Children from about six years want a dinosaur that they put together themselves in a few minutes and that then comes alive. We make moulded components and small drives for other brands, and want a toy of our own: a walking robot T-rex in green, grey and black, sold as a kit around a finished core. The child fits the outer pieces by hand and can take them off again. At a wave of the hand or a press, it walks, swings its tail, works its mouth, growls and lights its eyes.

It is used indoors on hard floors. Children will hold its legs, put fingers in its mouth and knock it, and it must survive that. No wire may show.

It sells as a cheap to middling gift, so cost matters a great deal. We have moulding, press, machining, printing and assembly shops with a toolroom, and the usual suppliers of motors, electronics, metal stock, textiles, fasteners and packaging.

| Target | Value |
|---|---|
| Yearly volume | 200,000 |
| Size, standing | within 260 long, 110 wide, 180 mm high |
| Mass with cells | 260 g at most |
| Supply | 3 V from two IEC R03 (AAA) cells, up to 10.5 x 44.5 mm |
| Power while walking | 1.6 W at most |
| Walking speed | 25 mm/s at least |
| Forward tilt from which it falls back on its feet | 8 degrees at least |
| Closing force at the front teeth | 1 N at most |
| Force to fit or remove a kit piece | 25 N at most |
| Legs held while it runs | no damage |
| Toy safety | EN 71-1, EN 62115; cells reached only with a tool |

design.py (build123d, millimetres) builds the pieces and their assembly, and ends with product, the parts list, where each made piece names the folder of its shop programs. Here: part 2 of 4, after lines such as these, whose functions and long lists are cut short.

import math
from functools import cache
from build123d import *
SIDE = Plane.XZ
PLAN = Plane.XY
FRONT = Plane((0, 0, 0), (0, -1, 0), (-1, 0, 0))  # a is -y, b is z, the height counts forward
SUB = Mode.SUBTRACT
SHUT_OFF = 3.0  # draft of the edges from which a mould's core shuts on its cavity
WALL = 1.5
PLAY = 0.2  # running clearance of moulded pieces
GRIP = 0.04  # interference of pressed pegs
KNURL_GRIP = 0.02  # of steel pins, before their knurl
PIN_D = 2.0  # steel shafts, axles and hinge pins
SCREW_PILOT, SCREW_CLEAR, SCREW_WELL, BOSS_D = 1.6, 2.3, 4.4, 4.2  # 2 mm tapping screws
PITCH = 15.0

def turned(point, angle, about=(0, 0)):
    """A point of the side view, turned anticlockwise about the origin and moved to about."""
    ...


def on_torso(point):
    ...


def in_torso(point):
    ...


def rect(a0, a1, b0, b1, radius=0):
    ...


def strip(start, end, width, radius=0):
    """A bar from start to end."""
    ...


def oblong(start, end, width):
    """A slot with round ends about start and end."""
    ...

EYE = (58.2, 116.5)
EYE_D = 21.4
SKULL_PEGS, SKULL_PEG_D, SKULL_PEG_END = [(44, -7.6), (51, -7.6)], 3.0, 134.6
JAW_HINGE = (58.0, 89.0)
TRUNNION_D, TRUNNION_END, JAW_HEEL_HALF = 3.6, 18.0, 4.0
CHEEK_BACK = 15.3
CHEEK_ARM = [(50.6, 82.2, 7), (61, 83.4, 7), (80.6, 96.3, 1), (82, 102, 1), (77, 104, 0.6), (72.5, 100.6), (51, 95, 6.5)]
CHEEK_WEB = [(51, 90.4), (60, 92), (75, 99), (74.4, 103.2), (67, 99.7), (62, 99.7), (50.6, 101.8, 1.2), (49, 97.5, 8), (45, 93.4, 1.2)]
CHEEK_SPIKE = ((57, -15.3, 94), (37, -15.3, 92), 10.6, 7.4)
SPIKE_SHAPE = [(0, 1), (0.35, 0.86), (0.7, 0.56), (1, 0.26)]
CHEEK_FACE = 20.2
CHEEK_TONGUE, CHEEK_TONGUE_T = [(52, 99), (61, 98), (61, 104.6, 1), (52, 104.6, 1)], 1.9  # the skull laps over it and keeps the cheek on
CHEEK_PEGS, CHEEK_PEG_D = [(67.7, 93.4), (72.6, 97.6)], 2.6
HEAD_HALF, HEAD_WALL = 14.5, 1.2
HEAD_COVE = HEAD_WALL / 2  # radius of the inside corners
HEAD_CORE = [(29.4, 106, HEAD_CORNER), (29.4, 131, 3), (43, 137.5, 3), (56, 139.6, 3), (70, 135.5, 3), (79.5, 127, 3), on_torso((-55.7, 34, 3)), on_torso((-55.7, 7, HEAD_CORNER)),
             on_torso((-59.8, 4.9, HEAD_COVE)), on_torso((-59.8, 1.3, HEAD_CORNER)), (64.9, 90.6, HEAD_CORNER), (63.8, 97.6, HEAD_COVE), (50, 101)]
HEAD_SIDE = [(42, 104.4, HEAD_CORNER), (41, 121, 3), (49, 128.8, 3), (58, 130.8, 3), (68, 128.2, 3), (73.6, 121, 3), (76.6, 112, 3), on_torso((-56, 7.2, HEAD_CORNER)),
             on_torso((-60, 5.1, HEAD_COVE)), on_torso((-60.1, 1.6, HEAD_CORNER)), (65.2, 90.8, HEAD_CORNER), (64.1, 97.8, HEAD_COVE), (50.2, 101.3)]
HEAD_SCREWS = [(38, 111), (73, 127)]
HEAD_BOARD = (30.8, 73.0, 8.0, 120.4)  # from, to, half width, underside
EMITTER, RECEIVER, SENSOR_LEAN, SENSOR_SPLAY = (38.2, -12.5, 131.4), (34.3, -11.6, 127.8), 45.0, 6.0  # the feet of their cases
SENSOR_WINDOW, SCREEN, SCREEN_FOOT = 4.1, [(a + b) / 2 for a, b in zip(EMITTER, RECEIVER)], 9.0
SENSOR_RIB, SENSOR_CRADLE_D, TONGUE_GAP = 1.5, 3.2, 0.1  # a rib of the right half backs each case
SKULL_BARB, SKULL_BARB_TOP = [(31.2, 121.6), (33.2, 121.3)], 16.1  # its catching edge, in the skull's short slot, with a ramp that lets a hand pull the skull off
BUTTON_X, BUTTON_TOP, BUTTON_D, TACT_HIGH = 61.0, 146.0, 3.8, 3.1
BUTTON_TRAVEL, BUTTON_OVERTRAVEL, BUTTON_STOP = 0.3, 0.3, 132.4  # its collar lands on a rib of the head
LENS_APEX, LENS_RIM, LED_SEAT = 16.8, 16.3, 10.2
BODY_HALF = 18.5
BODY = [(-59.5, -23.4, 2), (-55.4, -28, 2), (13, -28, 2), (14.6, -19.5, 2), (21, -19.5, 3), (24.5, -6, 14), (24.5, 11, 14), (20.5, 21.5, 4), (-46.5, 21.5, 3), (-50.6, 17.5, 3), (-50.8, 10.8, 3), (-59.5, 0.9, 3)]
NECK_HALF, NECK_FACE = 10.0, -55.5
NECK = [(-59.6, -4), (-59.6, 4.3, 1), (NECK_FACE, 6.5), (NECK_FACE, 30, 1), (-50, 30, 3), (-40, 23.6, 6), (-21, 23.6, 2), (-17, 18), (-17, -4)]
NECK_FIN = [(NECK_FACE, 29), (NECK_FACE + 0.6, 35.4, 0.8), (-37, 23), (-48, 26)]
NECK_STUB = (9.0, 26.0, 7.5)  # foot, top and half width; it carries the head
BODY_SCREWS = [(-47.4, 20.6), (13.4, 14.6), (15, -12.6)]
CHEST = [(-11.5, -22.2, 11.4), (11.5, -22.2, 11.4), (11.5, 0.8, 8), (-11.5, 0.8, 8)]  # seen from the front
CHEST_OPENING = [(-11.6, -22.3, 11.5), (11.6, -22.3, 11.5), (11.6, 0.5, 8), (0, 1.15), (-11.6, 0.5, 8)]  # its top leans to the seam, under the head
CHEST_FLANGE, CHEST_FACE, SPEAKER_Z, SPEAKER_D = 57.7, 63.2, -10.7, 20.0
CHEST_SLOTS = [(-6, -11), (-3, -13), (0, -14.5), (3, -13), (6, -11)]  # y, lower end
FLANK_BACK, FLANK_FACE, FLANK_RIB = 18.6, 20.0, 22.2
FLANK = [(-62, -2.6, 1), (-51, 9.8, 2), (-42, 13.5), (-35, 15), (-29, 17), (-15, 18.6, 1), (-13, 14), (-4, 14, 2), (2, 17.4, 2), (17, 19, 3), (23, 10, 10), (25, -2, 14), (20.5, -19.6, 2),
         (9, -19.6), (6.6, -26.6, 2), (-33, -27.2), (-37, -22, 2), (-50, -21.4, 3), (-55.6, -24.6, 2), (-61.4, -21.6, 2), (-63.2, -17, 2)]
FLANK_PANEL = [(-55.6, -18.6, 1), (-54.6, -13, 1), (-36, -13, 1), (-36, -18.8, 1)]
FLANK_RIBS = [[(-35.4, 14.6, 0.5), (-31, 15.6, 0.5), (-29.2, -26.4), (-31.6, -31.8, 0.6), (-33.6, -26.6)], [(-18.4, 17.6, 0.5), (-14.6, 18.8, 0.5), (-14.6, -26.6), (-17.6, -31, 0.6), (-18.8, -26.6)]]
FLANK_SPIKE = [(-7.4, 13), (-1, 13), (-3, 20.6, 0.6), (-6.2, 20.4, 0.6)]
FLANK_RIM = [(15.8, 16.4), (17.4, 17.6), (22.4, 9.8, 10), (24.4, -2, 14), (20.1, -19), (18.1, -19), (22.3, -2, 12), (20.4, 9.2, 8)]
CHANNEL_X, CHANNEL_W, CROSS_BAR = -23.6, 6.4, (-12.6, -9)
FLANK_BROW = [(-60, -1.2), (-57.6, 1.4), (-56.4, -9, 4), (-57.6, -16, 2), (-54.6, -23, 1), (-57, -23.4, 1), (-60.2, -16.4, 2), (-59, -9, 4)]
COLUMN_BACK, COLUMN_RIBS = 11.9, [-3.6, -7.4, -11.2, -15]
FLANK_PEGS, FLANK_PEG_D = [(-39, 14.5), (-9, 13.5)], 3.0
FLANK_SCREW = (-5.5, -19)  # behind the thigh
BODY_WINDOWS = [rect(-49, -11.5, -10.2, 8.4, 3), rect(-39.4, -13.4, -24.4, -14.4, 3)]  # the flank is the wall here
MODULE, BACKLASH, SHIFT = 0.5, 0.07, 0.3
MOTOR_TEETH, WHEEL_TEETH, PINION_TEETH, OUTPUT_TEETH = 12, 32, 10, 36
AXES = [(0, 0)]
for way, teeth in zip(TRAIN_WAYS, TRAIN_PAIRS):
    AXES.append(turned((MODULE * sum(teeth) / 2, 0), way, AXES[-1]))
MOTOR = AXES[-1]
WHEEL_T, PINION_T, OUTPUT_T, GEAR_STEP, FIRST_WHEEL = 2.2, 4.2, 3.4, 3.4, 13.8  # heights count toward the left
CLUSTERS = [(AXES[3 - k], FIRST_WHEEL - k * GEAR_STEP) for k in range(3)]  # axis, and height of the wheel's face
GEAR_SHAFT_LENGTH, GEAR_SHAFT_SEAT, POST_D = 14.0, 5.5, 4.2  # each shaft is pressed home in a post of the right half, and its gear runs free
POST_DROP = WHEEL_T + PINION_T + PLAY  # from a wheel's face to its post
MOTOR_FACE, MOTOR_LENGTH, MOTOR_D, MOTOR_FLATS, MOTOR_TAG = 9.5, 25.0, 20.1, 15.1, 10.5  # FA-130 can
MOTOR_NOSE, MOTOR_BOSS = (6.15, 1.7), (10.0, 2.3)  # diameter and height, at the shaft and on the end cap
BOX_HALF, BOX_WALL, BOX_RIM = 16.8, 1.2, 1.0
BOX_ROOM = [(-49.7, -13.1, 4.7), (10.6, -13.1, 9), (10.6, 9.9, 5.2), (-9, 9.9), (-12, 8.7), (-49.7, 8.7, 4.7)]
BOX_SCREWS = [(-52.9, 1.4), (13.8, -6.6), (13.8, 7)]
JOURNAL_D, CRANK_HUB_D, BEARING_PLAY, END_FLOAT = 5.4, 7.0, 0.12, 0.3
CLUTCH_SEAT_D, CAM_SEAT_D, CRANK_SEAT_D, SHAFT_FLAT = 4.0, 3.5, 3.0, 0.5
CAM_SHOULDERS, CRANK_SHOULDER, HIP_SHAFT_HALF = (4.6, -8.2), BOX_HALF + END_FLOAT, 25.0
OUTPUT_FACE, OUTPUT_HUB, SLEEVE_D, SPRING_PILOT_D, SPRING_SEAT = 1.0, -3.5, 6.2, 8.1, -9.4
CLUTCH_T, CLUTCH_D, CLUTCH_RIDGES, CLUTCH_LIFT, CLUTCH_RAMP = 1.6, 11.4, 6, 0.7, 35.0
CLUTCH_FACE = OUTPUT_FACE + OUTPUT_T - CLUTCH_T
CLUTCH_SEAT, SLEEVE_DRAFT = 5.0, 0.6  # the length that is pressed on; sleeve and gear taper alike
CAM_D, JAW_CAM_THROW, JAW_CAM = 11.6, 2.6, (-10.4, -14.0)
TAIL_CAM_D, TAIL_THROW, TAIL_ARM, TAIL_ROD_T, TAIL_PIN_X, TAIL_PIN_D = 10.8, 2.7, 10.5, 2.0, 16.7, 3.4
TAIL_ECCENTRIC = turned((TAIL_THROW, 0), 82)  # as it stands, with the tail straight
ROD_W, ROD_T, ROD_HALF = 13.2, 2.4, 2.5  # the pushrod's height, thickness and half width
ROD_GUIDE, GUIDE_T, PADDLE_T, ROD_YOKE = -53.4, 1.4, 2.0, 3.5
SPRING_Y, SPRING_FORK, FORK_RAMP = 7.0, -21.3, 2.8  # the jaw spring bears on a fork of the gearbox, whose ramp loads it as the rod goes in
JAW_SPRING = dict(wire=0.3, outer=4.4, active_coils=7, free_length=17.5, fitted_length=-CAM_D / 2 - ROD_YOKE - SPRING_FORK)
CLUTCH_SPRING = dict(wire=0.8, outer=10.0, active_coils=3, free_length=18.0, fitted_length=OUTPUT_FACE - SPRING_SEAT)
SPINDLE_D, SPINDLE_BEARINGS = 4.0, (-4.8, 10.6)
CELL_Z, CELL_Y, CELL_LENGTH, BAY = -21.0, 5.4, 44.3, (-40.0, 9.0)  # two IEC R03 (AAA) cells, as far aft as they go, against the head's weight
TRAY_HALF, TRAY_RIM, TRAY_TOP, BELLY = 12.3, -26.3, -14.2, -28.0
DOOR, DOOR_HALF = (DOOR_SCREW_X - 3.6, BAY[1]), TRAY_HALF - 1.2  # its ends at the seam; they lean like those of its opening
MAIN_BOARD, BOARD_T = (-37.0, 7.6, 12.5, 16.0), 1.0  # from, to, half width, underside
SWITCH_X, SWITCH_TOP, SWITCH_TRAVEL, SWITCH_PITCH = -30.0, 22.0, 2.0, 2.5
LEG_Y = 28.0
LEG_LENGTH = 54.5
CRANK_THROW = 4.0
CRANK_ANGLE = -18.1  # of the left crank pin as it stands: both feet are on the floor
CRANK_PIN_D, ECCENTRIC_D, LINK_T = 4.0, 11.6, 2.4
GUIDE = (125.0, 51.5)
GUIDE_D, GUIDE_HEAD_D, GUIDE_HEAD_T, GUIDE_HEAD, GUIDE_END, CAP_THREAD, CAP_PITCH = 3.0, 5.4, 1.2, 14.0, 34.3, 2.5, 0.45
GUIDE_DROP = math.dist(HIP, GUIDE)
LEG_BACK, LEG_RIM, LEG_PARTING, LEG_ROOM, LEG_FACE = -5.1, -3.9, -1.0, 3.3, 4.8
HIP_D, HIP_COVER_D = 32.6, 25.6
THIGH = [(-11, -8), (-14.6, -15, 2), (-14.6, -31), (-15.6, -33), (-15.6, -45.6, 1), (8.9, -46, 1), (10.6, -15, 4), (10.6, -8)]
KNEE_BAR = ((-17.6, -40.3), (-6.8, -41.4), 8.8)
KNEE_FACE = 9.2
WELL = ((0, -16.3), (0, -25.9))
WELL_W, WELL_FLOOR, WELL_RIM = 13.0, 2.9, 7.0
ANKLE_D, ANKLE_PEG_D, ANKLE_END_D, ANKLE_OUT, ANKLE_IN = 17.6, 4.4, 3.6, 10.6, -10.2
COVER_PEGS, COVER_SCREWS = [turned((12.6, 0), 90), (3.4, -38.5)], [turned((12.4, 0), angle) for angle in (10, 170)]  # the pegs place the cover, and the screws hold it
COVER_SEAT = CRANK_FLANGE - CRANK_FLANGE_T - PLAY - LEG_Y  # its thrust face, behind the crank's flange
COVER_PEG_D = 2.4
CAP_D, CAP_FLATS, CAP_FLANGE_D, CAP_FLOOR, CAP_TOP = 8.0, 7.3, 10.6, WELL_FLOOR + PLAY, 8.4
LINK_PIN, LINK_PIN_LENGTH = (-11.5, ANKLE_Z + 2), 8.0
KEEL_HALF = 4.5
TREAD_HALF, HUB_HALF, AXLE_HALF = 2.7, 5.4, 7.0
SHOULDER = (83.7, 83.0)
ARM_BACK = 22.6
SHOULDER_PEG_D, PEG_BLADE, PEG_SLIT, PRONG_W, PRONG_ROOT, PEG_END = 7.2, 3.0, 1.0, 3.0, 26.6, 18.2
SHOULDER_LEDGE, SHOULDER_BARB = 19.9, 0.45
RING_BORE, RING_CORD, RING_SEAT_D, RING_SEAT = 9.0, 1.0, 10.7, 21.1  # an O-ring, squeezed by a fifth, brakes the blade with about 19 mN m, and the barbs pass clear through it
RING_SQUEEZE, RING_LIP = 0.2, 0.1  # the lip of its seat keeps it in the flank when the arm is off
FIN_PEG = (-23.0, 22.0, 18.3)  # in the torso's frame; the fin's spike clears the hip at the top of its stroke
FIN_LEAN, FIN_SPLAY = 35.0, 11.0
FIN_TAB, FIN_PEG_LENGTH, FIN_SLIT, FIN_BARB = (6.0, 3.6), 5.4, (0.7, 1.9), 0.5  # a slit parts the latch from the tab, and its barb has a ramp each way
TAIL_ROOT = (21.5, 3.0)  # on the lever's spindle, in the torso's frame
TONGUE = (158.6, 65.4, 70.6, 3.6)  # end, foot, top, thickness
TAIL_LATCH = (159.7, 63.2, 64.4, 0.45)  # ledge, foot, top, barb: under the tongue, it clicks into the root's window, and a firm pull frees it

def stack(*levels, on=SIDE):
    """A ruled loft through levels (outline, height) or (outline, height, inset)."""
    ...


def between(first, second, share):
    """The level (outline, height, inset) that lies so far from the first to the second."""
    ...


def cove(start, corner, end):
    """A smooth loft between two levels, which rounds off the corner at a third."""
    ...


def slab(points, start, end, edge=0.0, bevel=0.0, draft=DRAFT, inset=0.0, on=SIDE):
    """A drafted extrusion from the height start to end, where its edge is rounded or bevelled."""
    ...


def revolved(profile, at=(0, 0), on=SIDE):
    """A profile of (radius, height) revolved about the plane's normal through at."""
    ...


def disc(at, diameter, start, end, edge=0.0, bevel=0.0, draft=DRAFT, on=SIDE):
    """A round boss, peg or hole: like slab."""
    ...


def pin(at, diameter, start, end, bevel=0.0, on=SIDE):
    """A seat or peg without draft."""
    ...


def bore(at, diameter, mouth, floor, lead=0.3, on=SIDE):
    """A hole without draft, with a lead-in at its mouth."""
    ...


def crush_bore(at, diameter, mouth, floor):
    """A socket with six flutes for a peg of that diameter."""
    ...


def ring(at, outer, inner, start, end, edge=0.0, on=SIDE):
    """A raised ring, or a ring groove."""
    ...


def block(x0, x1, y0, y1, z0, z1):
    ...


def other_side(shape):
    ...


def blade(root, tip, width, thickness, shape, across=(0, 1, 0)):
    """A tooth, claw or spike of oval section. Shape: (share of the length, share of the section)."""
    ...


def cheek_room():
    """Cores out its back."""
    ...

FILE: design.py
def make_left_cheek():
    root, tip, width, thickness = CHEEK_SPIKE
    with BuildPart() as cheek:
        add(slab(CHEEK_ARM, CHEEK_BACK, CHEEK_FACE - 0.7, edge=1.6, draft=4))
        add([slab(CHEEK_WEB, CHEEK_BACK, CHEEK_BACK + 2.7, bevel=0.9), slab(CHEEK_TONGUE, CHEEK_BACK, CHEEK_BACK + CHEEK_TONGUE_T)])
        add(blade(root, tip, width, thickness, SPIKE_SHAPE) & block(0, 99, -30, -CHEEK_BACK, 0, 199))
        add(ring(JAW_HINGE, 9.4, 5.6, CHEEK_FACE - 1.2, CHEEK_FACE + 0.3, edge=0.6))
        add(cheek_room(), mode=SUB)
        add([disc(JAW_HINGE, TRUNNION_D + 2.8, CHEEK_FACE - 1, CHEEK_BACK), *(disc(at, CHEEK_PEG_D + 1, CHEEK_FACE - 2, CHEEK_BACK) for at in CHEEK_PEGS)])
        add(bore(JAW_HINGE, TRUNNION_D + PLAY, CHEEK_BACK, TRUNNION_END + PLAY), mode=SUB)
        add([disc(at, CHEEK_PEG_D + GRIP, CHEEK_BACK, CHEEK_BACK - 4, bevel=0.4, draft=0.6) for at in CHEEK_PEGS])
    return cheek.part


def make_right_cheek():
    return mirror(make_left_cheek(), Plane.XZ)


@cache
def head_room(left):
    """The inside of a half of the head's core, drawn as a left one."""
    foot, top, half = NECK_STUB
    board_from, board_to, board_half, board_z = HEAD_BOARD
    seam, knee, floor = (HEAD_CORE, -1, HEAD_WALL - 0.1), (HEAD_CORE, 9, HEAD_WALL + 0.1), (HEAD_SIDE, HEAD_HALF - HEAD_WALL, HEAD_WALL - 0.1)
    wall_end, slope_start, slope_end = between(knee, seam, 0.06), between(knee, floor, 0.06), between(floor, knee, 0.14)
    peg_face = -SKULL_PEGS[0][1] - 2.7
    with BuildPart() as room:
        add([stack(seam, wall_end), cove(wall_end, knee, slope_start), stack(slope_start, slope_end), cove(slope_end, floor, (*floor[:2], floor[2] + HEAD_COVE))])
        web = [] if left else [slab(strip(HEAD_SCREWS[1], turned((4, 0), 48, HEAD_SCREWS[1]), 3.6), HEAD_HALF, 0, draft=0.5)]  # from the rear boss to the wall
        add([boss & stack((HEAD_CORE, 0, 0.5), (HEAD_CORE, 9.2, 0.7), (HEAD_SIDE, HEAD_HALF - 0.7, 0.4)) for boss in screw_bosses(HEAD_SCREWS, left, HEAD_HALF) + web], mode=SUB)
        add([disc(at, CHEEK_PEG_D + 2.2, HEAD_HALF, 10.6) for at in CHEEK_PEGS], mode=SUB)
        peg_block = rib(SKULL_PEGS[0][0] - 2.6, SKULL_PEGS[1][0] + 2.6, SKULL_PEG_END - 1.2, 140, HEAD_HALF, peg_face - 1)
        add(peg_block.cut(slab(HEAD_CORE, 0, peg_face, edge=HEAD_COVE + 0.1, inset=HEAD_WALL - 0.1)), mode=SUB)
        add(rib(BUTTON_X - 3.4, BUTTON_X + 3.4, BUTTON_STOP - 1.4, BUTTON_STOP, HEAD_HALF, 0), mode=SUB)
        add([rib(x0, x1, board_z - 1.2, board_z + BOARD_T + 1.2, HEAD_HALF, board_half - 1.6) for x0, x1 in ((board_from - 1.3, board_from + 1.6), (board_to - 1.4, board_to + 1.3))], mode=SUB)
        add(block(board_from - 0.1, board_to + 0.1, -board_half - 0.1, 1, board_z - 0.05, board_z + BOARD_T + 0.05))
        add([slab([on_torso(p) for p in rect(NECK_FACE - 3, NECK_FACE + 0.4, foot, top)], half + 0.1, 0, draft=-SHUT_OFF),
             slab([on_torso(p) for p in rect(-73.25, -64.25, 4.2, 12)], JAW_HEEL_HALF + 0.4, 0, draft=-SHUT_OFF)])  # for the neck, and the slot whose ends stop the jaw
        add(pin((BUTTON_X, 0), BUTTON_D + PLAY, 130, 142, on=PLAN))
        if left:
            add(sensor_notch())
    return room.part


def peg_sockets():
    return [pin(at, SKULL_PEG_D, SKULL_PEG_END - 0.05, 170, on=PLAN) for at in SKULL_PEGS]


def along_sensor(place, start, end, width):
    return [turned(p, SENSOR_LEAN, (place[0], place[2])) for p in rect(-width / 2, width / 2, start, end, 0.4)]


def sensor_aim():
    return xyz(turned((0, 1), SENSOR_LEAN), -math.tan(math.radians(SENSOR_SPLAY)))


def sensor_notch(gap=0.0):
    """The way by which both sensors pass to their windows as the left half is closed."""
    return slab(along_sensor(SCREEN, 1, 6.6, math.dist(EMITTER[::2], RECEIVER[::2]) + SENSOR_WINDOW + 0.2), SCREEN_FOOT - gap, 0, draft=-SHUT_OFF, inset=gap)


def sensor_tongue():
    """The right half's wall runs on across the seam and shuts the notch, and its two ribs end in cradles behind the sensors."""
    with BuildPart() as tongue:
        add(sensor_notch(TONGUE_GAP))
        add(slab(HEAD_CORE, 0, SCREEN_FOOT, draft=-0.5, inset=HEAD_WALL - 0.08), mode=SUB)
        add([slab(along_sensor(place, 1.1, 6.4, SENSOR_RIB), -HEAD_HALF, -place[1] - 0.9, draft=0.5) for place in (EMITTER, RECEIVER)])
        add(stack((HEAD_SIDE, 0.7 - HEAD_HALF, 0.4), (HEAD_CORE, -9.2, 0.7), (HEAD_CORE, 0), (HEAD_CORE, HEAD_HALF, 0.13)), mode=Mode.INTERSECT)
        add([pin((0, 0), SENSOR_CRADLE_D, 0, 7, on=Plane(place, z_dir=sensor_aim())) for place in (EMITTER, RECEIVER)], mode=SUB)
    return tongue.part


def head_half(left):
    with BuildPart() as head:
        add(stack((HEAD_CORE, 0), (HEAD_CORE, 9.6, 0.2), (HEAD_SIDE, HEAD_HALF)))
        add([disc(at, CHEEK_PEG_D + 2.2, HEAD_HALF - 1, CHEEK_BACK) for at in CHEEK_PEGS])
        sill = lambda low, high: [*((x, z + low) for x, z in SKULL_BARB), *((x, z + high) for x, z in reversed(SKULL_BARB))]
        add(stack((sill(0, 3), 10.5), (sill(0, 2.3), SKULL_BARB_TOP - 0.6), (sill(0.45, 1.4), SKULL_BARB_TOP)))
        add(head_room(left), mode=SUB)
        if not left:
            add(spigots(HEAD_SCREWS))
        add(screw_holes(HEAD_SCREWS, left, HEAD_HALF + 1), mode=SUB)
        add([*peg_sockets(), pin(EYE, EYE_D, HEAD_HALF + 1, HEAD_HALF - 2), *(disc(at, CHEEK_PEG_D, CHEEK_BACK, 10, draft=0.6) for at in CHEEK_PEGS)], mode=SUB)
        if left:
            add([slab(along_sensor(place, -1.9, 6.4, SENSOR_WINDOW), HEAD_HALF, 0, draft=0.5) for place in (EMITTER, RECEIVER)], mode=SUB)
            add(slab(along_sensor(SCREEN, -0.6, 4.4, 1.15), SCREEN_FOOT, 13.6, draft=0.5))
    return head.part


def make_left_head():
    return head_half(True)


def make_right_head():
    with BuildPart() as head:
        add([other_side(head_half(False)), sensor_tongue()])
    return head.part

def make_lens():
    """About the eye's axis, a dome with its iris pattern and a socket for its lamp."""
    r, inner = EYE_D / 2 + GRIP, HEAD_HALF - HEAD_WALL
    with BuildPart() as lens:
        add(revolved([(0, LED_SEAT), (2.7, LED_SEAT), (2.8, LENS_APEX - 1.9), (4.4, LENS_APEX - 2, 3), (r - 2.2, inner - 1.5), (r + 0.7, inner - 1.5), (r + 0.7, inner),
                      (r, inner), (r, HEAD_HALF), (r - 0.05, LENS_RIM, 0.4), (r - 1.1, LENS_RIM, 0.4), (r - 1.3, inner - 0.1), (r - 1.7, inner - 0.1), (5, LENS_APEX, 12), (0, LENS_APEX)]))
        add(bore((0, 0), 3.3, LED_SEAT, LENS_APEX - 1.6, lead=0.4), mode=SUB)
        add([ring((0, 0), d + 1.1, d, LENS_APEX + 0.2, depth) for d, depth in ((6.4, LENS_APEX - 0.6), (11.4, LENS_APEX - 1.6))], mode=SUB)
        add([slab(strip(turned((4.2, 0), 45 * k), turned((5.3, 0), 45 * k), 1.0), LENS_APEX + 0.2, LENS_APEX - 1.0, draft=3) for k in range(8)], mode=SUB)
        add(slab(oblong((-1.2, -2), (1.2, 2), 1.3), LENS_APEX + 0.2, LENS_APEX - 0.4, draft=3), mode=SUB)
    return lens.part


def make_button():
    """Under the crest, which presses it; its stem reaches the switch on the head board."""
    foot, r, collar = HEAD_BOARD[3] + BOARD_T + TACT_HIGH, BUTTON_D / 2, BUTTON_STOP + BUTTON_TRAVEL + BUTTON_OVERTRAVEL
    with BuildPart() as button:
        add(revolved([(0, foot), (1.4, foot), (r, foot + 1), (r, collar), (r + 1, collar), (r + 1, collar + 1.4), (r, collar + 1.4), (r, BUTTON_TOP - 2.6),
                      (4.6, BUTTON_TOP - 2.6), (4.6, BUTTON_TOP - 1.2, 0.6), (2, BUTTON_TOP, 4), (0, BUTTON_TOP)], (BUTTON_X, 0), PLAN))
    return button.part


# ---------------------------------------------------------------- torso


def soft_slab(points, half, inset=0.0, start=0.0):
    """A half shell's form: drafted from the centre plane, with a rounded shoulder."""
    shrink = 0.4 * inset
    return stack((points, start, inset), (points, half - 2.4 - shrink, inset + 0.2), (points, half - 0.8 - inset * 0.75, inset + 0.8 - shrink * 0.4), (points, half - inset, inset + 2.2 - shrink * 1.5))


def screw_bosses(places, left, reach):
    """Bosses that join two halves: the left ones are wells for the heads, the right ones spigots for the threads."""
    if left:
        return [disc(at, SCREW_WELL + 2.6, reach, 0, draft=0.5) for at in places]
    return [disc(at, BOSS_D + 0.7, reach, 0, draft=0.5) for at in places]


def screw_holes(places, left, reach):
    if left:
        return [shape for at in places for shape in (disc(at, SCREW_WELL + 0.3, reach, 2.0, draft=0.5), pin(at, SCREW_CLEAR, -1, 3))] + spigot_seats(places)
    r = SCREW_PILOT / 2
    return [revolved([(0, -0.8), (r + 0.3, -0.8), (r + 0.03, -0.5), (r - 0.04, 6.5), (0, 6.5)], at) for at in places]


def spigot_seats(places):
    return [bore(at, BOSS_D + 0.1, 0, 0.9) for at in places]


def spigots(places):
    return [pin(at, BOSS_D, 0.5, -0.8, bevel=0.2) for at in places]


def rib(x0, x1, z0, z1, start, end):
    return slab(rect(x0, x1, z0, z1), start, end, draft=0.5)


def shut_off(height):
    """By how much the edge of an opening leans over that height."""
    return height * math.tan(math.radians(SHUT_OFF))


def seam_openings():
    """For neck, chest, cell door, tail lever and switch. Each narrows from the seam outward, and so does the core's steel that fills it."""
    foot, top, half = NECK_STUB
    low, high = SPINDLE_BEARINGS
    door, lean = DOOR_HALF + PLAY, shut_off(DOOR_HALF + PLAY)
    return [slab(rect(NECK_FACE - 4, NECK_FACE + 3, foot + 1.4, top - 1.4), 0, half - 1.4, draft=SHUT_OFF),
            slab(CHEST_OPENING, 56.9, 61, draft=0, on=FRONT) & slab(rect(-60.6, -50, -30, 10), 0, BODY_HALF, draft=SHUT_OFF),
            stack((rect(DOOR[0] - 0.3, DOOR[1] + 0.3, BELLY - 1, TRAY_RIM + 0.4), 0), (rect(DOOR[0] - 0.3 + lean, DOOR[1] + 0.3 - lean, BELLY - 1 + lean, TRAY_RIM + 0.4), door)),
            slab(rect(18, 25.4, low + 0.7, high - 0.7), 0, 3.6, draft=SHUT_OFF),
            slab(rect(SWITCH_X - 3.4, SWITCH_X + 3.4, SWITCH_TOP - 1, SWITCH_TOP + 2.2), 0, 1.4, draft=SHUT_OFF)]


@cache
def body_room(left):
    """The inside of a body half, drawn as a left one."""
    wall, guide, (board_from, board_to, board_half, board_z) = BODY_HALF - 1, in_torso(GUIDE), MAIN_BOARD
    neck_way, *openings = seam_openings()
    with BuildPart() as room:
        add([soft_slab(BODY, BODY_HALF, WALL, -1), soft_slab(NECK, NECK_HALF, WALL, -1), neck_way])
        add(screw_bosses(BODY_SCREWS, left, wall), mode=SUB)
        add([disc(at, FLANK_PEG_D + 2.6, wall, 15.6) for at in FLANK_PEGS] + [disc(guide, GUIDE_D + 3.4, wall, GUIDE_HEAD), disc(FLANK_SCREW, BOSS_D + 0.3, wall, 13.2)], mode=SUB)
        add(rib(FLANK_SCREW[0], BAY[1] + 2, guide[1] - 0.6, guide[1] + 0.6, wall, GUIDE_HEAD + 0.2), mode=SUB)
        # front guide of the pushrod
        add(rib(ROD_GUIDE - GUIDE_T / 2, ROD_GUIDE + GUIDE_T / 2, ROD_W - 3, ROD_W + 2.6, wall, 0), mode=SUB)
        add(block(ROD_GUIDE - 1, ROD_GUIDE + 1, -ROD_HALF - 0.15, 1, ROD_W - ROD_T / 2 - PLAY, ROD_W + ROD_T / 2 + PLAY))
        # bearings of the tail lever
        add([rib(TAIL_ROOT[0] - 3.6, 24, z - 0.8, z + 0.8, wall, 0) for z in SPINDLE_BEARINGS], mode=SUB)
        # stops round gearbox, cell tray, speaker and board
        add([rib(-52.1, -50.8, -11, -5, wall, 13), rib(11.7, 12.9, -3.4, 3.4, wall, 14.2), rib(-45.4, -44.2, 9.8, 11.4, wall, 13), rib(-2.6, -1.4, 11, 13, wall, 14.2),
             rib(BAY[0] - 2.7, BAY[0] - 1.4, TRAY_RIM - 1, -19, wall, 8), rib(BAY[1] + 1.4, BAY[1] + 4.2, -23, -21.8, wall, 8),
             *(rib(x, x + 1.2, TRAY_RIM - 1, -14.2, wall, TRAY_HALF + 0.1) for x in (BAY[0] - 1.6, -12)), rib(-56.7, -55.4, -15, -7, wall, 6.4)], mode=SUB)
        add([rib(x0, x1, board_z - 1.2, 21, wall, board_half - 1.2) for x0, x1 in ((board_from - 1.2, board_from + 1.6), (board_to - 1.6, board_to + 1.2))], mode=SUB)
        add(block(board_from - 0.1, board_to + 0.1, -board_half - 0.1, 0, board_z - 0.05, board_z + BOARD_T + 0.05))
        add(openings)
        add(pin((TAIL_ROOT[0], 0), SPINDLE_D + PLAY, SPINDLE_BEARINGS[0] - 1.4, SPINDLE_BEARINGS[1] + 1.4, on=PLAN))
    return room.part


def body_half(left):
    foot, top, half = NECK_STUB
    with BuildPart() as body:
        add([soft_slab(BODY, BODY_HALF), soft_slab(NECK, NECK_HALF), slab(NECK_FIN, 0, 1.3, bevel=0.6)])
        add([slab(rect(NECK_FACE - 3.2, NECK_FACE + 1, foot, top), 0, half), slab(rect(NECK_FACE - 3.2, NECK_FACE - 1.55, foot - 1, top + 1), 0, half + 1)])
        add(disc(FLANK_SCREW, 5, BODY_HALF - 0.5, FLANK_BACK))
        add(body_room(left), mode=SUB)
        add([disc(FLANK_SCREW, SCREW_PILOT + 0.05, FLANK_BACK, 13, draft=0.6), *(slab(window, BODY_HALF + 0.2, BODY_HALF - WALL - 0.1) for window in BODY_WINDOWS)], mode=SUB)
        if not left:
            add(spigots(BODY_SCREWS))
        add(screw_holes(BODY_SCREWS, left, BODY_HALF + 1), mode=SUB)
        add([crush_bore(at, FLANK_PEG_D, BODY_HALF, 14) for at in FLANK_PEGS], mode=SUB)
        add([pin((0, 0), CRANK_HUB_D + 0.6, 16, 20), bore(in_torso(GUIDE), GUIDE_D - KNURL_GRIP, GUIDE_HEAD, BODY_HALF)], mode=SUB)
    return body.part


def make_left_body():
    return body_half(True)


def make_right_body():
    return mirror(body_half(False), Plane.XZ)


def speaker_seat():
    return [disc((0, SPEAKER_Z), SPEAKER_D + 0.3, 56, 59.8, draft=0.6, on=FRONT), disc((0, SPEAKER_Z), SPEAKER_D - 1.4, 59, CHEST_FACE - WALL, edge=1.0, on=FRONT)]


def make_chest_plate():
    with BuildPart() as chest:
        add([slab(CHEST, CHEST_FLANGE, CHEST_FACE, edge=2.6, on=FRONT), slab(CHEST, CHEST_FLANGE, 56.8, draft=0, inset=-0.9, on=FRONT)])
        add(speaker_seat(), mode=SUB)
        add([slab(oblong((y, low), (y, -4 - abs(y) / 3), 1.1), CHEST_FACE + 0.2, 60.5, on=FRONT) for y, low in CHEST_SLOTS], mode=SUB)
    return chest.part


def flank_room():
    """All behind the flank but the column that wraps round the chest, whose hidden face leans with the step of the parting."""
    return slab(rect(BODY[0][0] - PLAY, 40, -45, 35), FLANK_BACK, 0, draft=-SHUT_OFF)


def barb_room():
    return pin(in_torso(SHOULDER), SHOULDER_PEG_D + 1.8, FLANK_BACK, SHOULDER_LEDGE)


def ring_seat():
    r, mouth = RING_SEAT_D / 2, ARM_BACK - PLAY
    return revolved([(0, RING_SEAT), (r, RING_SEAT), (r, mouth - 0.45), (r - RING_LIP, mouth - 0.3), (r - RING_LIP, mouth), (0, mouth)], in_torso(SHOULDER))


def fin_socket():
    """Takes the fin's tab, whose latch catches under the block."""
    x, y, z = FIN_PEG
    hole = [turned(p, -FIN_SPLAY, (x, -y)) for p in rect(-FIN_TAB[0] / 2, FIN_TAB[0] / 2, -FIN_TAB[1] / 2, FIN_TAB[1] / 2)]
    return stack((hole, z - FIN_PEG_LENGTH - 2.4, -0.02), (hole, z - 0.3, -0.1), (hole, z, -0.4), (hole, 50, -0.4), on=PLAN)


@cache
def make_left_flank():
    shoulder, guide = in_torso(SHOULDER), in_torso(GUIDE)
    with BuildPart() as flank:
        add(slab(FLANK, COLUMN_BACK, FLANK_FACE, bevel=0.6))
        add(pin((CHANNEL_X, -FLANK_FACE - 9.6), 20, -28, 11, on=PLAN), mode=SUB)
        add([disc((-61.7, z), 3.6, COLUMN_BACK, 18, edge=1.2) for z in COLUMN_RIBS])
        add([slab(points, FLANK_BACK, FLANK_RIB, bevel=0.9) for points in FLANK_RIBS] + [slab(FLANK_BROW, FLANK_BACK, 21.4, bevel=0.7)])
        add([slab(FLANK_SPIKE, FLANK_BACK, 21.4, bevel=0.8), slab(FLANK_RIM, FLANK_BACK, 21, bevel=0.6)])
        add([slab(oblong((x, -26), (x, 12), 1.2), FLANK_BACK, 20.8, edge=0.4) for x in (CHANNEL_X - CHANNEL_W / 2 - 0.6, CHANNEL_X + CHANNEL_W / 2 + 0.6)])
        add([slab(rect(-30, -17.6, *CROSS_BAR), FLANK_BACK, 21.3, bevel=0.8), slab(rect(-56.6, -33, *CROSS_BAR), FLANK_BACK, 20.7, bevel=0.6)])
        add([disc(at, 7.6, FLANK_BACK, FLANK_RIB, edge=0.6) for at in FLANK_PEGS])
        add([disc(shoulder, 18.4, FLANK_BACK, ARM_BACK - PLAY, bevel=0.4), disc(guide, CAP_FLANGE_D - 0.6, FLANK_BACK, LEG_Y + LEG_BACK - PLAY, bevel=0.4)])
        add(slab(rect(FIN_PEG[0] - 4.6, FIN_PEG[0] + 4.8, FIN_PEG[2] - FIN_PEG_LENGTH, FIN_PEG[2], 0.6), FLANK_BACK, FIN_PEG[1] + 3.8, bevel=0.3, draft=0.5))
        add(flank_room(), mode=SUB)
        add([slab(FLANK_PANEL, FLANK_FACE + 0.1, FLANK_FACE - 0.45, draft=20), pin((0, 0), 22, 18, 21), bore(guide, GUIDE_D + PLAY, LEG_Y + LEG_BACK - PLAY, 18), bore(shoulder, SHOULDER_PEG_D + PLAY, RING_SEAT, 18), barb_room(), fin_socket()], mode=SUB)
        add([ring_seat(), ring(shoulder, 15.8, 13, FLANK_BACK - 0.1, 20.9), pin(FLANK_SCREW, SCREW_CLEAR, 18, 21)], mode=SUB)
        add([pin(at, FLANK_PEG_D, FLANK_BACK + 0.5, 15.6, bevel=0.3) for at in FLANK_PEGS])
    return flank.part


def make_right_flank():
    return mirror(make_left_flank(), Plane.XZ)


# ---------------------------------------------------------------- gearbox


def spring_fork(left):
    """On top of the gearbox, it guides the pushrod; on the right it takes the peg and is the seat of the jaw spring."""
    level = lambda x, height: (rect(x - GUIDE_T, x, 9, ROD_W + 2.6 - height / 100), height)
    mouth = SPRING_FORK - FORK_RAMP
    return stack(level(mouth, 0), level(mouth, ROD_HALF + 1.4)) if left else stack(level(mouth, 0), level(SPRING_FORK, SPRING_Y - 2.5), level(SPRING_FORK, SPRING_Y + 3))


def web(at, z, start, end):
    """From a post to the wall above or below it."""
    return rib(at[0] - 0.6, at[0] + 0.6, *sorted((at[1], z)), start, end)


@cache
def box_room(left):
    wall, inner = BOX_HALF - 0.5, BOX_HALF - BOX_WALL
    with BuildPart() as room:
        add(slab(BOX_ROOM, -1, inner, draft=0.5))
        # pads round the motor keep its pinion in mesh
        front = MOTOR[0] - (MOTOR_FLATS + PLAY) / 2
        under, over = (MOTOR[1] + side * (MOTOR_D + PLAY) / 2 for side in (-1, 1))
        add([rib(front - 1.5, front, MOTOR[1] - 0.7, MOTOR[1] + 0.7, wall, 0), rib(MOTOR[0] - 1, MOTOR[0] + 1, under - 1, under, wall, 0)], mode=SUB)
        if left:
            add([disc((0, 0), JOURNAL_D + 2.8, wall, TAIL_ARM + 1.2 + END_FLOAT), ring((0, 0), 14.6, 12.2, wall, TAIL_ARM + 1.2 + END_FLOAT)], mode=SUB)
            add([rib(-50, -46, MOTOR[1] + dz - 0.6, MOTOR[1] + dz + 0.6, wall, MOTOR_FACE + 0.1) for dz in (-4.6, 4.6)], mode=SUB)
            add(rib(MOTOR[0] - 0.7, MOTOR[0] + 0.7, over, 9, wall, 0), mode=SUB)
            add(slab(rect(9, 12.6, -4.1, 4.1), 0, TAIL_ARM + 1.6, draft=SHUT_OFF))  # way of the tail rod
            add([disc(at, POST_D - 0.2, wall, face + END_FLOAT, draft=0.5) for at, face in CLUSTERS], mode=SUB)
            add([bore(at, PIN_D + 0.05, face + END_FLOAT, BOX_HALF, lead=0.4) for at, face in CLUSTERS])
        else:
            add(disc((0, 0), JOURNAL_D + 2.8, wall, END_FLOAT - JAW_CAM[1]), mode=SUB)
            add([web(at, z, wall, 0.5) for (at, _), walls in zip(CLUSTERS, ((-13.4, 9), (-13.4, 9), (-13.4,))) for z in walls], mode=SUB)
            add(rib(MOTOR[0] - 3.6, MOTOR[0] - 2.4, MOTOR[1] + 9.9, 9, wall, 0.5), mode=SUB)
            add(slab(rect(-CAM_D / 2 - JAW_CAM_THROW - PADDLE_T - 0.5, JAW_CAM_THROW - CAM_D / 2 + 0.2, 8.4, 11.2), inner, 0, draft=-SHUT_OFF))  # way of the paddle
            add(bore(MOTOR, MOTOR_BOSS[0] + PLAY, inner, BOX_HALF))
        add(bore((0, 0), JOURNAL_D + BEARING_PLAY, TAIL_ARM + 1.2 + END_FLOAT if left else END_FLOAT - JAW_CAM[1], BOX_HALF))
        reach = ROD_HALF + 0.15 if left else SPRING_Y + ROD_T / 2 + 0.15
        add(slab(rect(SPRING_FORK - FORK_RAMP - GUIDE_T - 0.3, SPRING_FORK + 0.5, ROD_W - ROD_T / 2 - 0.15, ROD_W + ROD_T / 2 + 0.15), reach, 0, draft=-SHUT_OFF))
    return room.part


def box_seats():
    return [bore(at, 3.5, 0, 0.7, lead=0.1) for at in BOX_SCREWS]


def shaft_seats():
    return [bore(at, PIN_D - KNURL_GRIP, POST_DROP - face, POST_DROP - face + GEAR_SHAFT_SEAT) for at, face in CLUSTERS]


def post_hollows():
    return [disc(at, 2.6, BOX_HALF, POST_DROP - face + GEAR_SHAFT_SEAT + 1.4, draft=0.6) for at, face in CLUSTERS]


def tag_notch():
    """For the motor's tags."""
    return slab(rect(MOTOR[0] - 1.6, MOTOR[0] + 5.6, MOTOR[1] + 8, 12), 18, 9, draft=SHUT_OFF)


def box_half(left):
    with BuildPart() as box:
        add([slab(BOX_ROOM, 0, BOX_HALF, inset=-BOX_RIM, draft=0.5, bevel=0.6), spring_fork(left)])
        add([slab(oblong(at, (at[0] - math.copysign(2, at[0]), at[1]), BOSS_D + 0.4), 0, 2.0 if left else 6.0) for at in BOX_SCREWS])
        add(box_room(left), mode=SUB)
        if left:
            add([pin(at, SCREW_CLEAR, -1, 3) for at in BOX_SCREWS] + box_seats(), mode=SUB)
        else:
            add([disc(at, POST_D, POST_DROP - face, BOX_HALF - 0.5, draft=-0.6) for at, face in CLUSTERS])
            add(rib(MOTOR[0] + (MOTOR_FLATS + PLAY) / 2, AXES[3][0], AXES[3][1] - 0.7, AXES[3][1] + 0.7, BOX_HALF - 0.5, -6))  # pad behind the motor
            add([pin(at, 3.4, 0.5, -0.6, bevel=0.1) for at in BOX_SCREWS])
            add([*(pin(at, SCREW_PILOT, -1, 8) for at in BOX_SCREWS), *shaft_seats(), *post_hollows()], mode=SUB)
            add(tag_notch(), mode=SUB)
    return box.part


def make_left_gearbox():
    return box_half(True)


def make_right_gearbox():
    return mirror(box_half(False), Plane.XZ)


def gear(teeth, shift, start, end):
    """An involute spur gear of 20 degrees, with a tooth on +x."""
    pitch, pressure = MODULE * teeth / 2, math.radians(20)
    base, root, tip = pitch * math.cos(pressure), pitch - MODULE * (1.25 - shift), pitch + MODULE * (1 + shift - 0.05)
    involute = lambda angle: math.tan(angle) - angle
    thickness = MODULE * (math.pi / 2 + 2 * shift * math.tan(pressure)) - BACKLASH / 2
    half = lambda r: math.degrees(thickness / 2 / pitch + involute(pressure) - involute(math.acos(min(base / r, 1))))
    low = max(base, root)
    edges = []
    for k in range(teeth):
        at = lambda r, side, step=0: SIDE.from_local_coords((*turned((r, 0), 360 * (k + step) / teeth + side * half(r)), start))
        middle = low + 0.45 * (tip - low)
        edges += [Edge.make_three_point_arc(at(low, -1), at(middle, -1), at(tip, -1)), Edge.make_line(at(tip, -1), at(tip, 1)),
                  Edge.make_three_point_arc(at(tip, 1), at(middle, 1), at(low, 1)), Edge.make_line(at(root, 1), at(root, -1, 1))]
        if low > root:
            edges += [Edge.make_line(at(low, 1), at(root, 1)), Edge.make_line(at(root, -1, 1), at(low, -1, 1))]
    return Solid.extrude(Face(Wire(edges)), SIDE.z_dir * (end - start))


def make_motor_pinion():
    with BuildPart() as pinion:
        add(gear(MOTOR_TEETH, SHIFT, MOTOR_FACE + 1.9, BOX_HALF - BOX_WALL - 0.4))
        add(bore((0, 0), PIN_D - GRIP, MOTOR_FACE + 1.9, BOX_HALF, lead=0.2), mode=SUB)
    return pinion.part


def make_cluster_gear():
    middle = -(WHEEL_T + PINION_T) / 2
    with BuildPart() as cluster:
        add([gear(WHEEL_TEETH, -SHIFT, 0, -WHEEL_T), gear(PINION_TEETH, SHIFT, -WHEEL_T, -WHEEL_T - PINION_T)])
        add([bore((0, 0), PIN_D + BEARING_PLAY, mouth, middle) for mouth in (0, 2 * middle)], mode=SUB)
    return cluster.part


def clutch_ridges(start, end):
    """Radial ridges, whose ramps lift the gear against its spring at about 70 mN m."""
    foot = 0.3 + CLUTCH_LIFT / math.tan(math.radians(CLUTCH_RAMP))
    one = slab([(-foot, 0), (foot, 0), (0.3, CLUTCH_LIFT), (-0.3, CLUTCH_LIFT)], start, end, draft=0, on=Plane((0, -CLUTCH_FACE, 0), (0, 0, 1), (1, 0, 0)))
    return [one.rotate(Axis.Y, 360 * k / CLUTCH_RIDGES) for k in range(CLUTCH_RIDGES)]


def output_bore():
    r, taper = (SLEEVE_D + BEARING_PLAY) / 2, math.tan(math.radians(SLEEVE_DRAFT))
    return revolved([(0, CLUTCH_FACE), (r + 0.3, CLUTCH_FACE), (r, CLUTCH_FACE - 0.3), (r - (CLUTCH_FACE - 0.3 - OUTPUT_HUB) * taper, OUTPUT_HUB), (0, OUTPUT_HUB)])


def make_output_gear():
    face = OUTPUT_FACE + OUTPUT_T
    with BuildPart() as output:
        add([gear(OUTPUT_TEETH, -SHIFT, OUTPUT_FACE, face), disc((0, 0), SPRING_PILOT_D, OUTPUT_FACE, OUTPUT_HUB, bevel=0.3, draft=0.5)])
        add(pin((0, 0), CLUTCH_D + 0.6, face, CLUTCH_FACE), mode=SUB)
        add(clutch_ridges(SLEEVE_D / 2 + 0.5, CLUTCH_D / 2 + 0.5))
        add(output_bore(), mode=SUB)
    return output.part


def make_clutch():
    face, end = CLUTCH_FACE + CLUTCH_T, CAM_SHOULDERS[1]
    with BuildPart() as clutch:
        add([pin((0, 0), CLUTCH_D, CLUTCH_FACE, face), disc((0, 0), SLEEVE_D, CLUTCH_FACE, end, bevel=0.3, draft=SLEEVE_DRAFT)])
        add(clutch_ridges(SLEEVE_D / 2 + 0.2, CLUTCH_D / 2 + 0.3), mode=SUB)
        add([disc((0, 0), CLUTCH_SEAT_D + 0.35, end, face - CLUTCH_SEAT + 0.3, bevel=0.3, draft=SLEEVE_DRAFT), pin((0, 0), CLUTCH_SEAT_D - KNURL_GRIP, end, face)], mode=SUB)
    return clutch.part


def flatted_bore(diameter, mouth, floor, way=1):
    """For a seat of the hip shaft, with its flat toward +x or -x, and a lead-in."""
    flat, lead = diameter / 2 - SHAFT_FLAT, math.copysign(0.8, floor - mouth)
    land = lambda x, height: (rect(*sorted((way * x, way * diameter)), -diameter, diameter), height)
    return bore((0, 0), diameter - KNURL_GRIP, mouth, floor).cut(stack(land(flat + 0.4, mouth), land(flat, mouth + lead), land(flat, floor)))


def make_jaw_cam():
    """Its lobe stands a quarter turn from the paddle as drawn, at half of the jaw's travel; its flange is the seat of the clutch spring."""
    with BuildPart() as cam:
        add([pin((0, 0), JOURNAL_D, JAW_CAM[0], -BOX_HALF, bevel=0.3), pin(turned((0, JAW_CAM_THROW), -CRANK_ANGLE - PITCH), CAM_D, *JAW_CAM, bevel=0.4)])
        add([pin((0, 0), CLUTCH_SPRING["outer"] + 0.4, JAW_CAM[0], SPRING_SEAT), pin((0, 0), SPRING_PILOT_D, SPRING_SEAT, CAM_SHOULDERS[1], bevel=0.4)])
        add(flatted_bore(CAM_SEAT_D, CAM_SHOULDERS[1], -BOX_HALF), mode=SUB)
    return cam.part


def make_tail_cam():
    centre, inner = turned(TAIL_ECCENTRIC, -CRANK_ANGLE - PITCH), TAIL_ARM - TAIL_ROD_T / 2 - PLAY
    with BuildPart() as cam:
        add([pin((0, 0), JOURNAL_D, inner, BOX_HALF, bevel=0.3), pin((0, 0), JOURNAL_D, inner, CAM_SHOULDERS[0])])
        add([pin(centre, TAIL_CAM_D + 0.1, inner, TAIL_ARM + TAIL_ROD_T / 2 + PLAY, bevel=0.3), pin(centre, TAIL_CAM_D + 1.8, inner, inner - 1)])
        add(flatted_bore(CAM_SEAT_D, CAM_SHOULDERS[0], BOX_HALF), mode=SUB)
    return cam.part


def make_tail_rod():
    """Drawn about its eccentric, along x."""
    end, half = (math.dist(TAIL_ECCENTRIC, (TAIL_PIN_X, 0)), 0), TAIL_ROD_T / 2
    with BuildPart() as rod:
        add([pin((0, 0), TAIL_CAM_D + 2.4, -half, half), slab(strip((0, 0), end, 3.2), -half, half, draft=0), pin(end, TAIL_PIN_D + 3, -half, half)])
        waist = TAIL_PIN_D / 2 + 0.15  # the eye flares, so that the lever's pin can lean and slide in it
        add([pin((0, 0), TAIL_CAM_D + 0.1 + PLAY, -2, 2), revolved([(0, -half), (waist + 0.35, -half), (waist, 0), (waist + 0.35, half), (0, half)], end)], mode=SUB)
    return rod.part


def make_tail_lever():
    end, foot, top, thickness = TONGUE
    low, high = SPINDLE_BEARINGS
    with BuildPart() as lever:
        add(revolved([(0, low - 1.2), (SPINDLE_D / 2, low - 1.2, 0.3), (SPINDLE_D / 2, low + 1), (2.6, low + 1), (2.6, low + 2.4), (SPINDLE_D / 2, low + 3), (SPINDLE_D / 2, high - 3), (2.6, high - 2.4),
                      (2.6, high - 1), (SPINDLE_D / 2, high - 1), (SPINDLE_D / 2, high + 1.2, 0.3), (0, high + 1.2)], (TAIL_ROOT[0], 0), PLAN))
        add(slab(oblong((TAIL_PIN_X, 0), (TAIL_ROOT[0], 0), TAIL_PIN_D + 0.4), -1.4, 1.4, draft=0))
        add(stack((oblong((TAIL_PIN_X, 0), (TAIL_ROOT[0] - 0.2, 0), TAIL_PIN_D + 0.3), 0), (oblong((TAIL_PIN_X, 0), (TAIL_PIN_X + 0.2, 0), TAIL_PIN_D + 0.1), TAIL_ARM - 2.6)))
        add(pin((TAIL_PIN_X, 0), TAIL_PIN_D, 0, TAIL_ARM + 2.4, bevel=0.4))
        ledge, under, over, barb = TAIL_LATCH
        tongue = [(150.4, under), (ledge - 0.1, under), (ledge + 0.2, under - barb), (ledge + 0.55, under - barb), (ledge + 1.6, under + 0.3), (ledge + 1.6, over), (151.4, over), (151.4, foot),
                  (end - 0.5, foot), (end, foot + 0.5), (end, top - 0.5), (end - 0.5, top), (149.6, top)]
        add(slab([(TAIL_ROOT[0], -2.2), *(in_torso(p) for p in tongue), (TAIL_ROOT[0], 4)], -thickness / 2, thickness / 2, draft=0))
    return lever.part

def make_pushrod():
    nose, rear, half = in_torso(JAW_HINGE)[0], -CAM_D / 2, ROD_T / 2
    plan = [(nose, -3.6), (nose + 10.8, -3.6), (nose + 12.4, -ROD_HALF), (rear, -ROD_HALF, 1), (rear, 14), (rear - ROD_YOKE, 14), (rear - ROD_YOKE, ROD_HALF, 1), (nose + 12.4, ROD_HALF), (nose + 10.8, 3.6), (nose, 3.6)]
    with BuildPart() as rod:
        add(slab(plan, ROD_W - half, ROD_W + half, draft=0, on=PLAN))
        add(slab(rect(nose - 1, nose + 9.2, -1.6, 1.6), ROD_W - 2, ROD_W + 2, draft=0, on=PLAN), mode=SUB)
        add(pin((nose, ROD_W), ROD_T, -3.6, 3.6))
        add(stack((rect(rear - PADDLE_T - 0.2, rear, 11, 14), ROD_W), (rect(rear - PADDLE_T + 0.2, rear, 11.2, 13.8), -1.7), on=PLAN))
        add(pin((-SPRING_Y, ROD_W), ROD_T, 2 - rear, ROD_YOKE + JAW_SPRING["free_length"] + 1 - rear, bevel=0.5, on=FRONT))  # longer than its spring, it runs through the fork
    return rod.part


def steel_pin(diameter, length):
    """Along y, about its middle."""
    with BuildPart() as shaft:
        Cylinder(diameter / 2, length, rotation=(90, 0, 0))
        chamfer(shaft.edges().filter_by(GeomType.CIRCLE), 0.2)
    return shaft.part


def make_gear_shaft():
    return steel_pin(PIN_D, GEAR_SHAFT_LENGTH)


def make_guide_rod():
    """A stud with its head inside the body. The cap is screwed up to its shoulder, which sets the leg's side play."""
    head, shoulder, r = GUIDE_HEAD - GUIDE_HEAD_T, LEG_Y + CAP_FLOOR, GUIDE_D / 2
    with BuildPart() as rod:
        add(revolved([(0, head), (GUIDE_HEAD_D / 2, head, 0.3), (GUIDE_HEAD_D / 2, GUIDE_HEAD), (r, GUIDE_HEAD), (r, shoulder), (CAP_THREAD / 2, shoulder),
                      (CAP_THREAD / 2, GUIDE_END - 0.3), (CAP_THREAD / 2 - 0.3, GUIDE_END), (0, GUIDE_END)]))
    return rod.part


def make_axle():
    return steel_pin(PIN_D, 2 * AXLE_HALF)


def make_link_pin():
    return steel_pin(PIN_D, LINK_PIN_LENGTH)


def hip_shaft_profile():
    left, right = CAM_SHOULDERS
    crank, cam, clutch = CRANK_SEAT_D / 2, CAM_SEAT_D / 2, CLUTCH_SEAT_D / 2
    end = [(0, HIP_SHAFT_HALF), (crank - 0.4, HIP_SHAFT_HALF), (crank, HIP_SHAFT_HALF - 0.4), (crank, CRANK_SHOULDER), (cam, CRANK_SHOULDER)]
    return [*((r, -height) for r, height in end), (cam, right), (clutch, right), (clutch, left), (cam, left), *reversed(end)]


def hip_shaft_flats():
    """x of each flat, and its heights from and to."""
    cam, crank = CAM_SEAT_D / 2 - SHAFT_FLAT, CRANK_SEAT_D / 2 - SHAFT_FLAT
    return [(crank, -HIP_SHAFT_HALF, -CRANK_SHOULDER), (cam, -CRANK_SHOULDER, CAM_SHOULDERS[1]), (cam, CAM_SHOULDERS[0], CRANK_SHOULDER), (crank, CRANK_SHOULDER, HIP_SHAFT_HALF)]


def make_hip_shaft():
    with BuildPart() as shaft:
        add(revolved(hip_shaft_profile()))
        add([slab(rect(x, CLUTCH_SEAT_D, -2, 2), start, end, draft=0) for x, start, end in hip_shaft_flats()], mode=SUB)
    return shaft.part


def coil(wire, outer, fitted_length, **_):
    with BuildPart() as spring:
        with BuildSketch():
            Circle(outer / 2)
            Circle(outer / 2 - wire, mode=SUB)
        extrude(amount=fitted_length)
    return spring.part


def make_jaw_spring():
    return coil(**JAW_SPRING)


def make_clutch_spring():
    return coil(**CLUTCH_SPRING)


# ---------------------------------------------------------------- legs


def leg_wall(points, face, edge):
    """A part of the leg's outside: drafted from the parting to its face, and straight down to the rim."""
    return [slab(points, LEG_PARTING, face, edge=edge), slab(points, LEG_PARTING, LEG_RIM, draft=0)]


def hose_bead(start, end, diameter):
    length, r = math.dist(start, end), diameter / 2
    along = Plane(SIDE.from_local_coords((*start, LEG_PARTING)), (0, 1, 0), (end[0] - start[0], 0, end[1] - start[1]))
    return revolved([(0, -0.6), (r - 1.2, -0.6), (r, 0.25), (r, length - 0.25), (r - 1.2, length + 0.6), (0, length + 0.6)], on=along)


def guide_slot(start, end):
    return slab(oblong((0, CRANK_THROW + 0.3 - GUIDE_DROP), (0, -CRANK_THROW - 0.3 - GUIDE_DROP), GUIDE_D + PLAY), start, end, draft=0)


@cache
def leg_room():
    """What the core takes out of the left leg."""
    ankle = (0, -LEG_LENGTH)
    with BuildPart() as room:
        add(disc((0, 0), HIP_D - 2 * WALL, LEG_RIM - 1, LEG_ROOM))
        add(slab(THIGH, LEG_RIM - 1, LEG_ROOM, inset=WALL - 0.1))
        add(slab([(-14.1, -42), (6.6, -42), (6.6, -44.3), (12, -44.3), (12, -66), (-14.1, -66)], LEG_ROOM, LEG_RIM - 1, draft=-SHUT_OFF))
        add(disc(ankle, ANKLE_D + 1.1, KEEL_HALF + 0.3, LEG_ROOM - 1, draft=-SHUT_OFF))
        add([slab(corner, KEEL_HALF + 0.3, LEG_ROOM - 1, draft=-SHUT_OFF) for corner in (rect(-13.9, -4.7, -60, -45.4), rect(4.7, 11.7, -60, -46.1))])
        add(disc(ankle, ANKLE_D - 2 * WALL, 0, ANKLE_OUT - 2.1))
        add(slab([(-22.6, -37.6, 1), (-19, -36.4, 1), (-13, -37.4), (-13, -44), (-16, -44, 2), (-21, -42.2, 2.5)], LEG_RIM - 1, LEG_ROOM))
        add(slab(oblong(*KNEE_BAR[:2], KNEE_BAR[2] - 3.4), 0, KNEE_FACE - 2.2))
        add(slab([(-21, 1.7, 0.6), (-17, 2.3, 0.6), (-16.8, -4.2, 0.6), (-20.4, -4.8, 0.6)], LEG_RIM - 1, 2.4))
        add(slab([(-19, -3.6), (-16.4, -3.6), (-15.6, -6.6), (-13.8, -10.2, 0.6), (-18.6, -10.2, 0.6)], LEG_RIM - 1, 1.0))
        add(disc((0, 0), HIP_COVER_D - 4, 0, LEG_ROOM + 0.8) & block(-20, 20, -20, 20, -4.6, 20))
        add(slab(oblong(*WELL, WELL_W + 2.8), LEG_ROOM + 1, LINK_T / 2 + 0.4), mode=SUB)
        add(disc((0, 0), CRANK_PIN_D + 3.4, LEG_FACE, LINK_T / 2 + 0.4), mode=SUB)
        add([disc(at, COVER_PEG_D + 2.9, LEG_FACE, LEG_RIM) for at in COVER_PEGS], mode=SUB)
        add([slab(oblong(at, (1.2 * at[0], 1.2 * at[1]), BOSS_D + 0.2), LEG_FACE, COVER_SEAT) for at in COVER_SCREWS], mode=SUB)
        add([disc(at, SCREW_PILOT + 0.05, COVER_SEAT, LEG_ROOM, draft=0.6) for at in COVER_SCREWS])
        add(disc(ankle, ANKLE_PEG_D + 1.6, ANKLE_OUT, KEEL_HALF + 0.3), mode=SUB)
        add([bore((0, 0), CRANK_PIN_D + BEARING_PLAY, LINK_T / 2 + 0.4, 4.5), *(bore(at, COVER_PEG_D + 0.1, LEG_RIM, LEG_RIM + 3.1) for at in COVER_PEGS)])
    return room.part
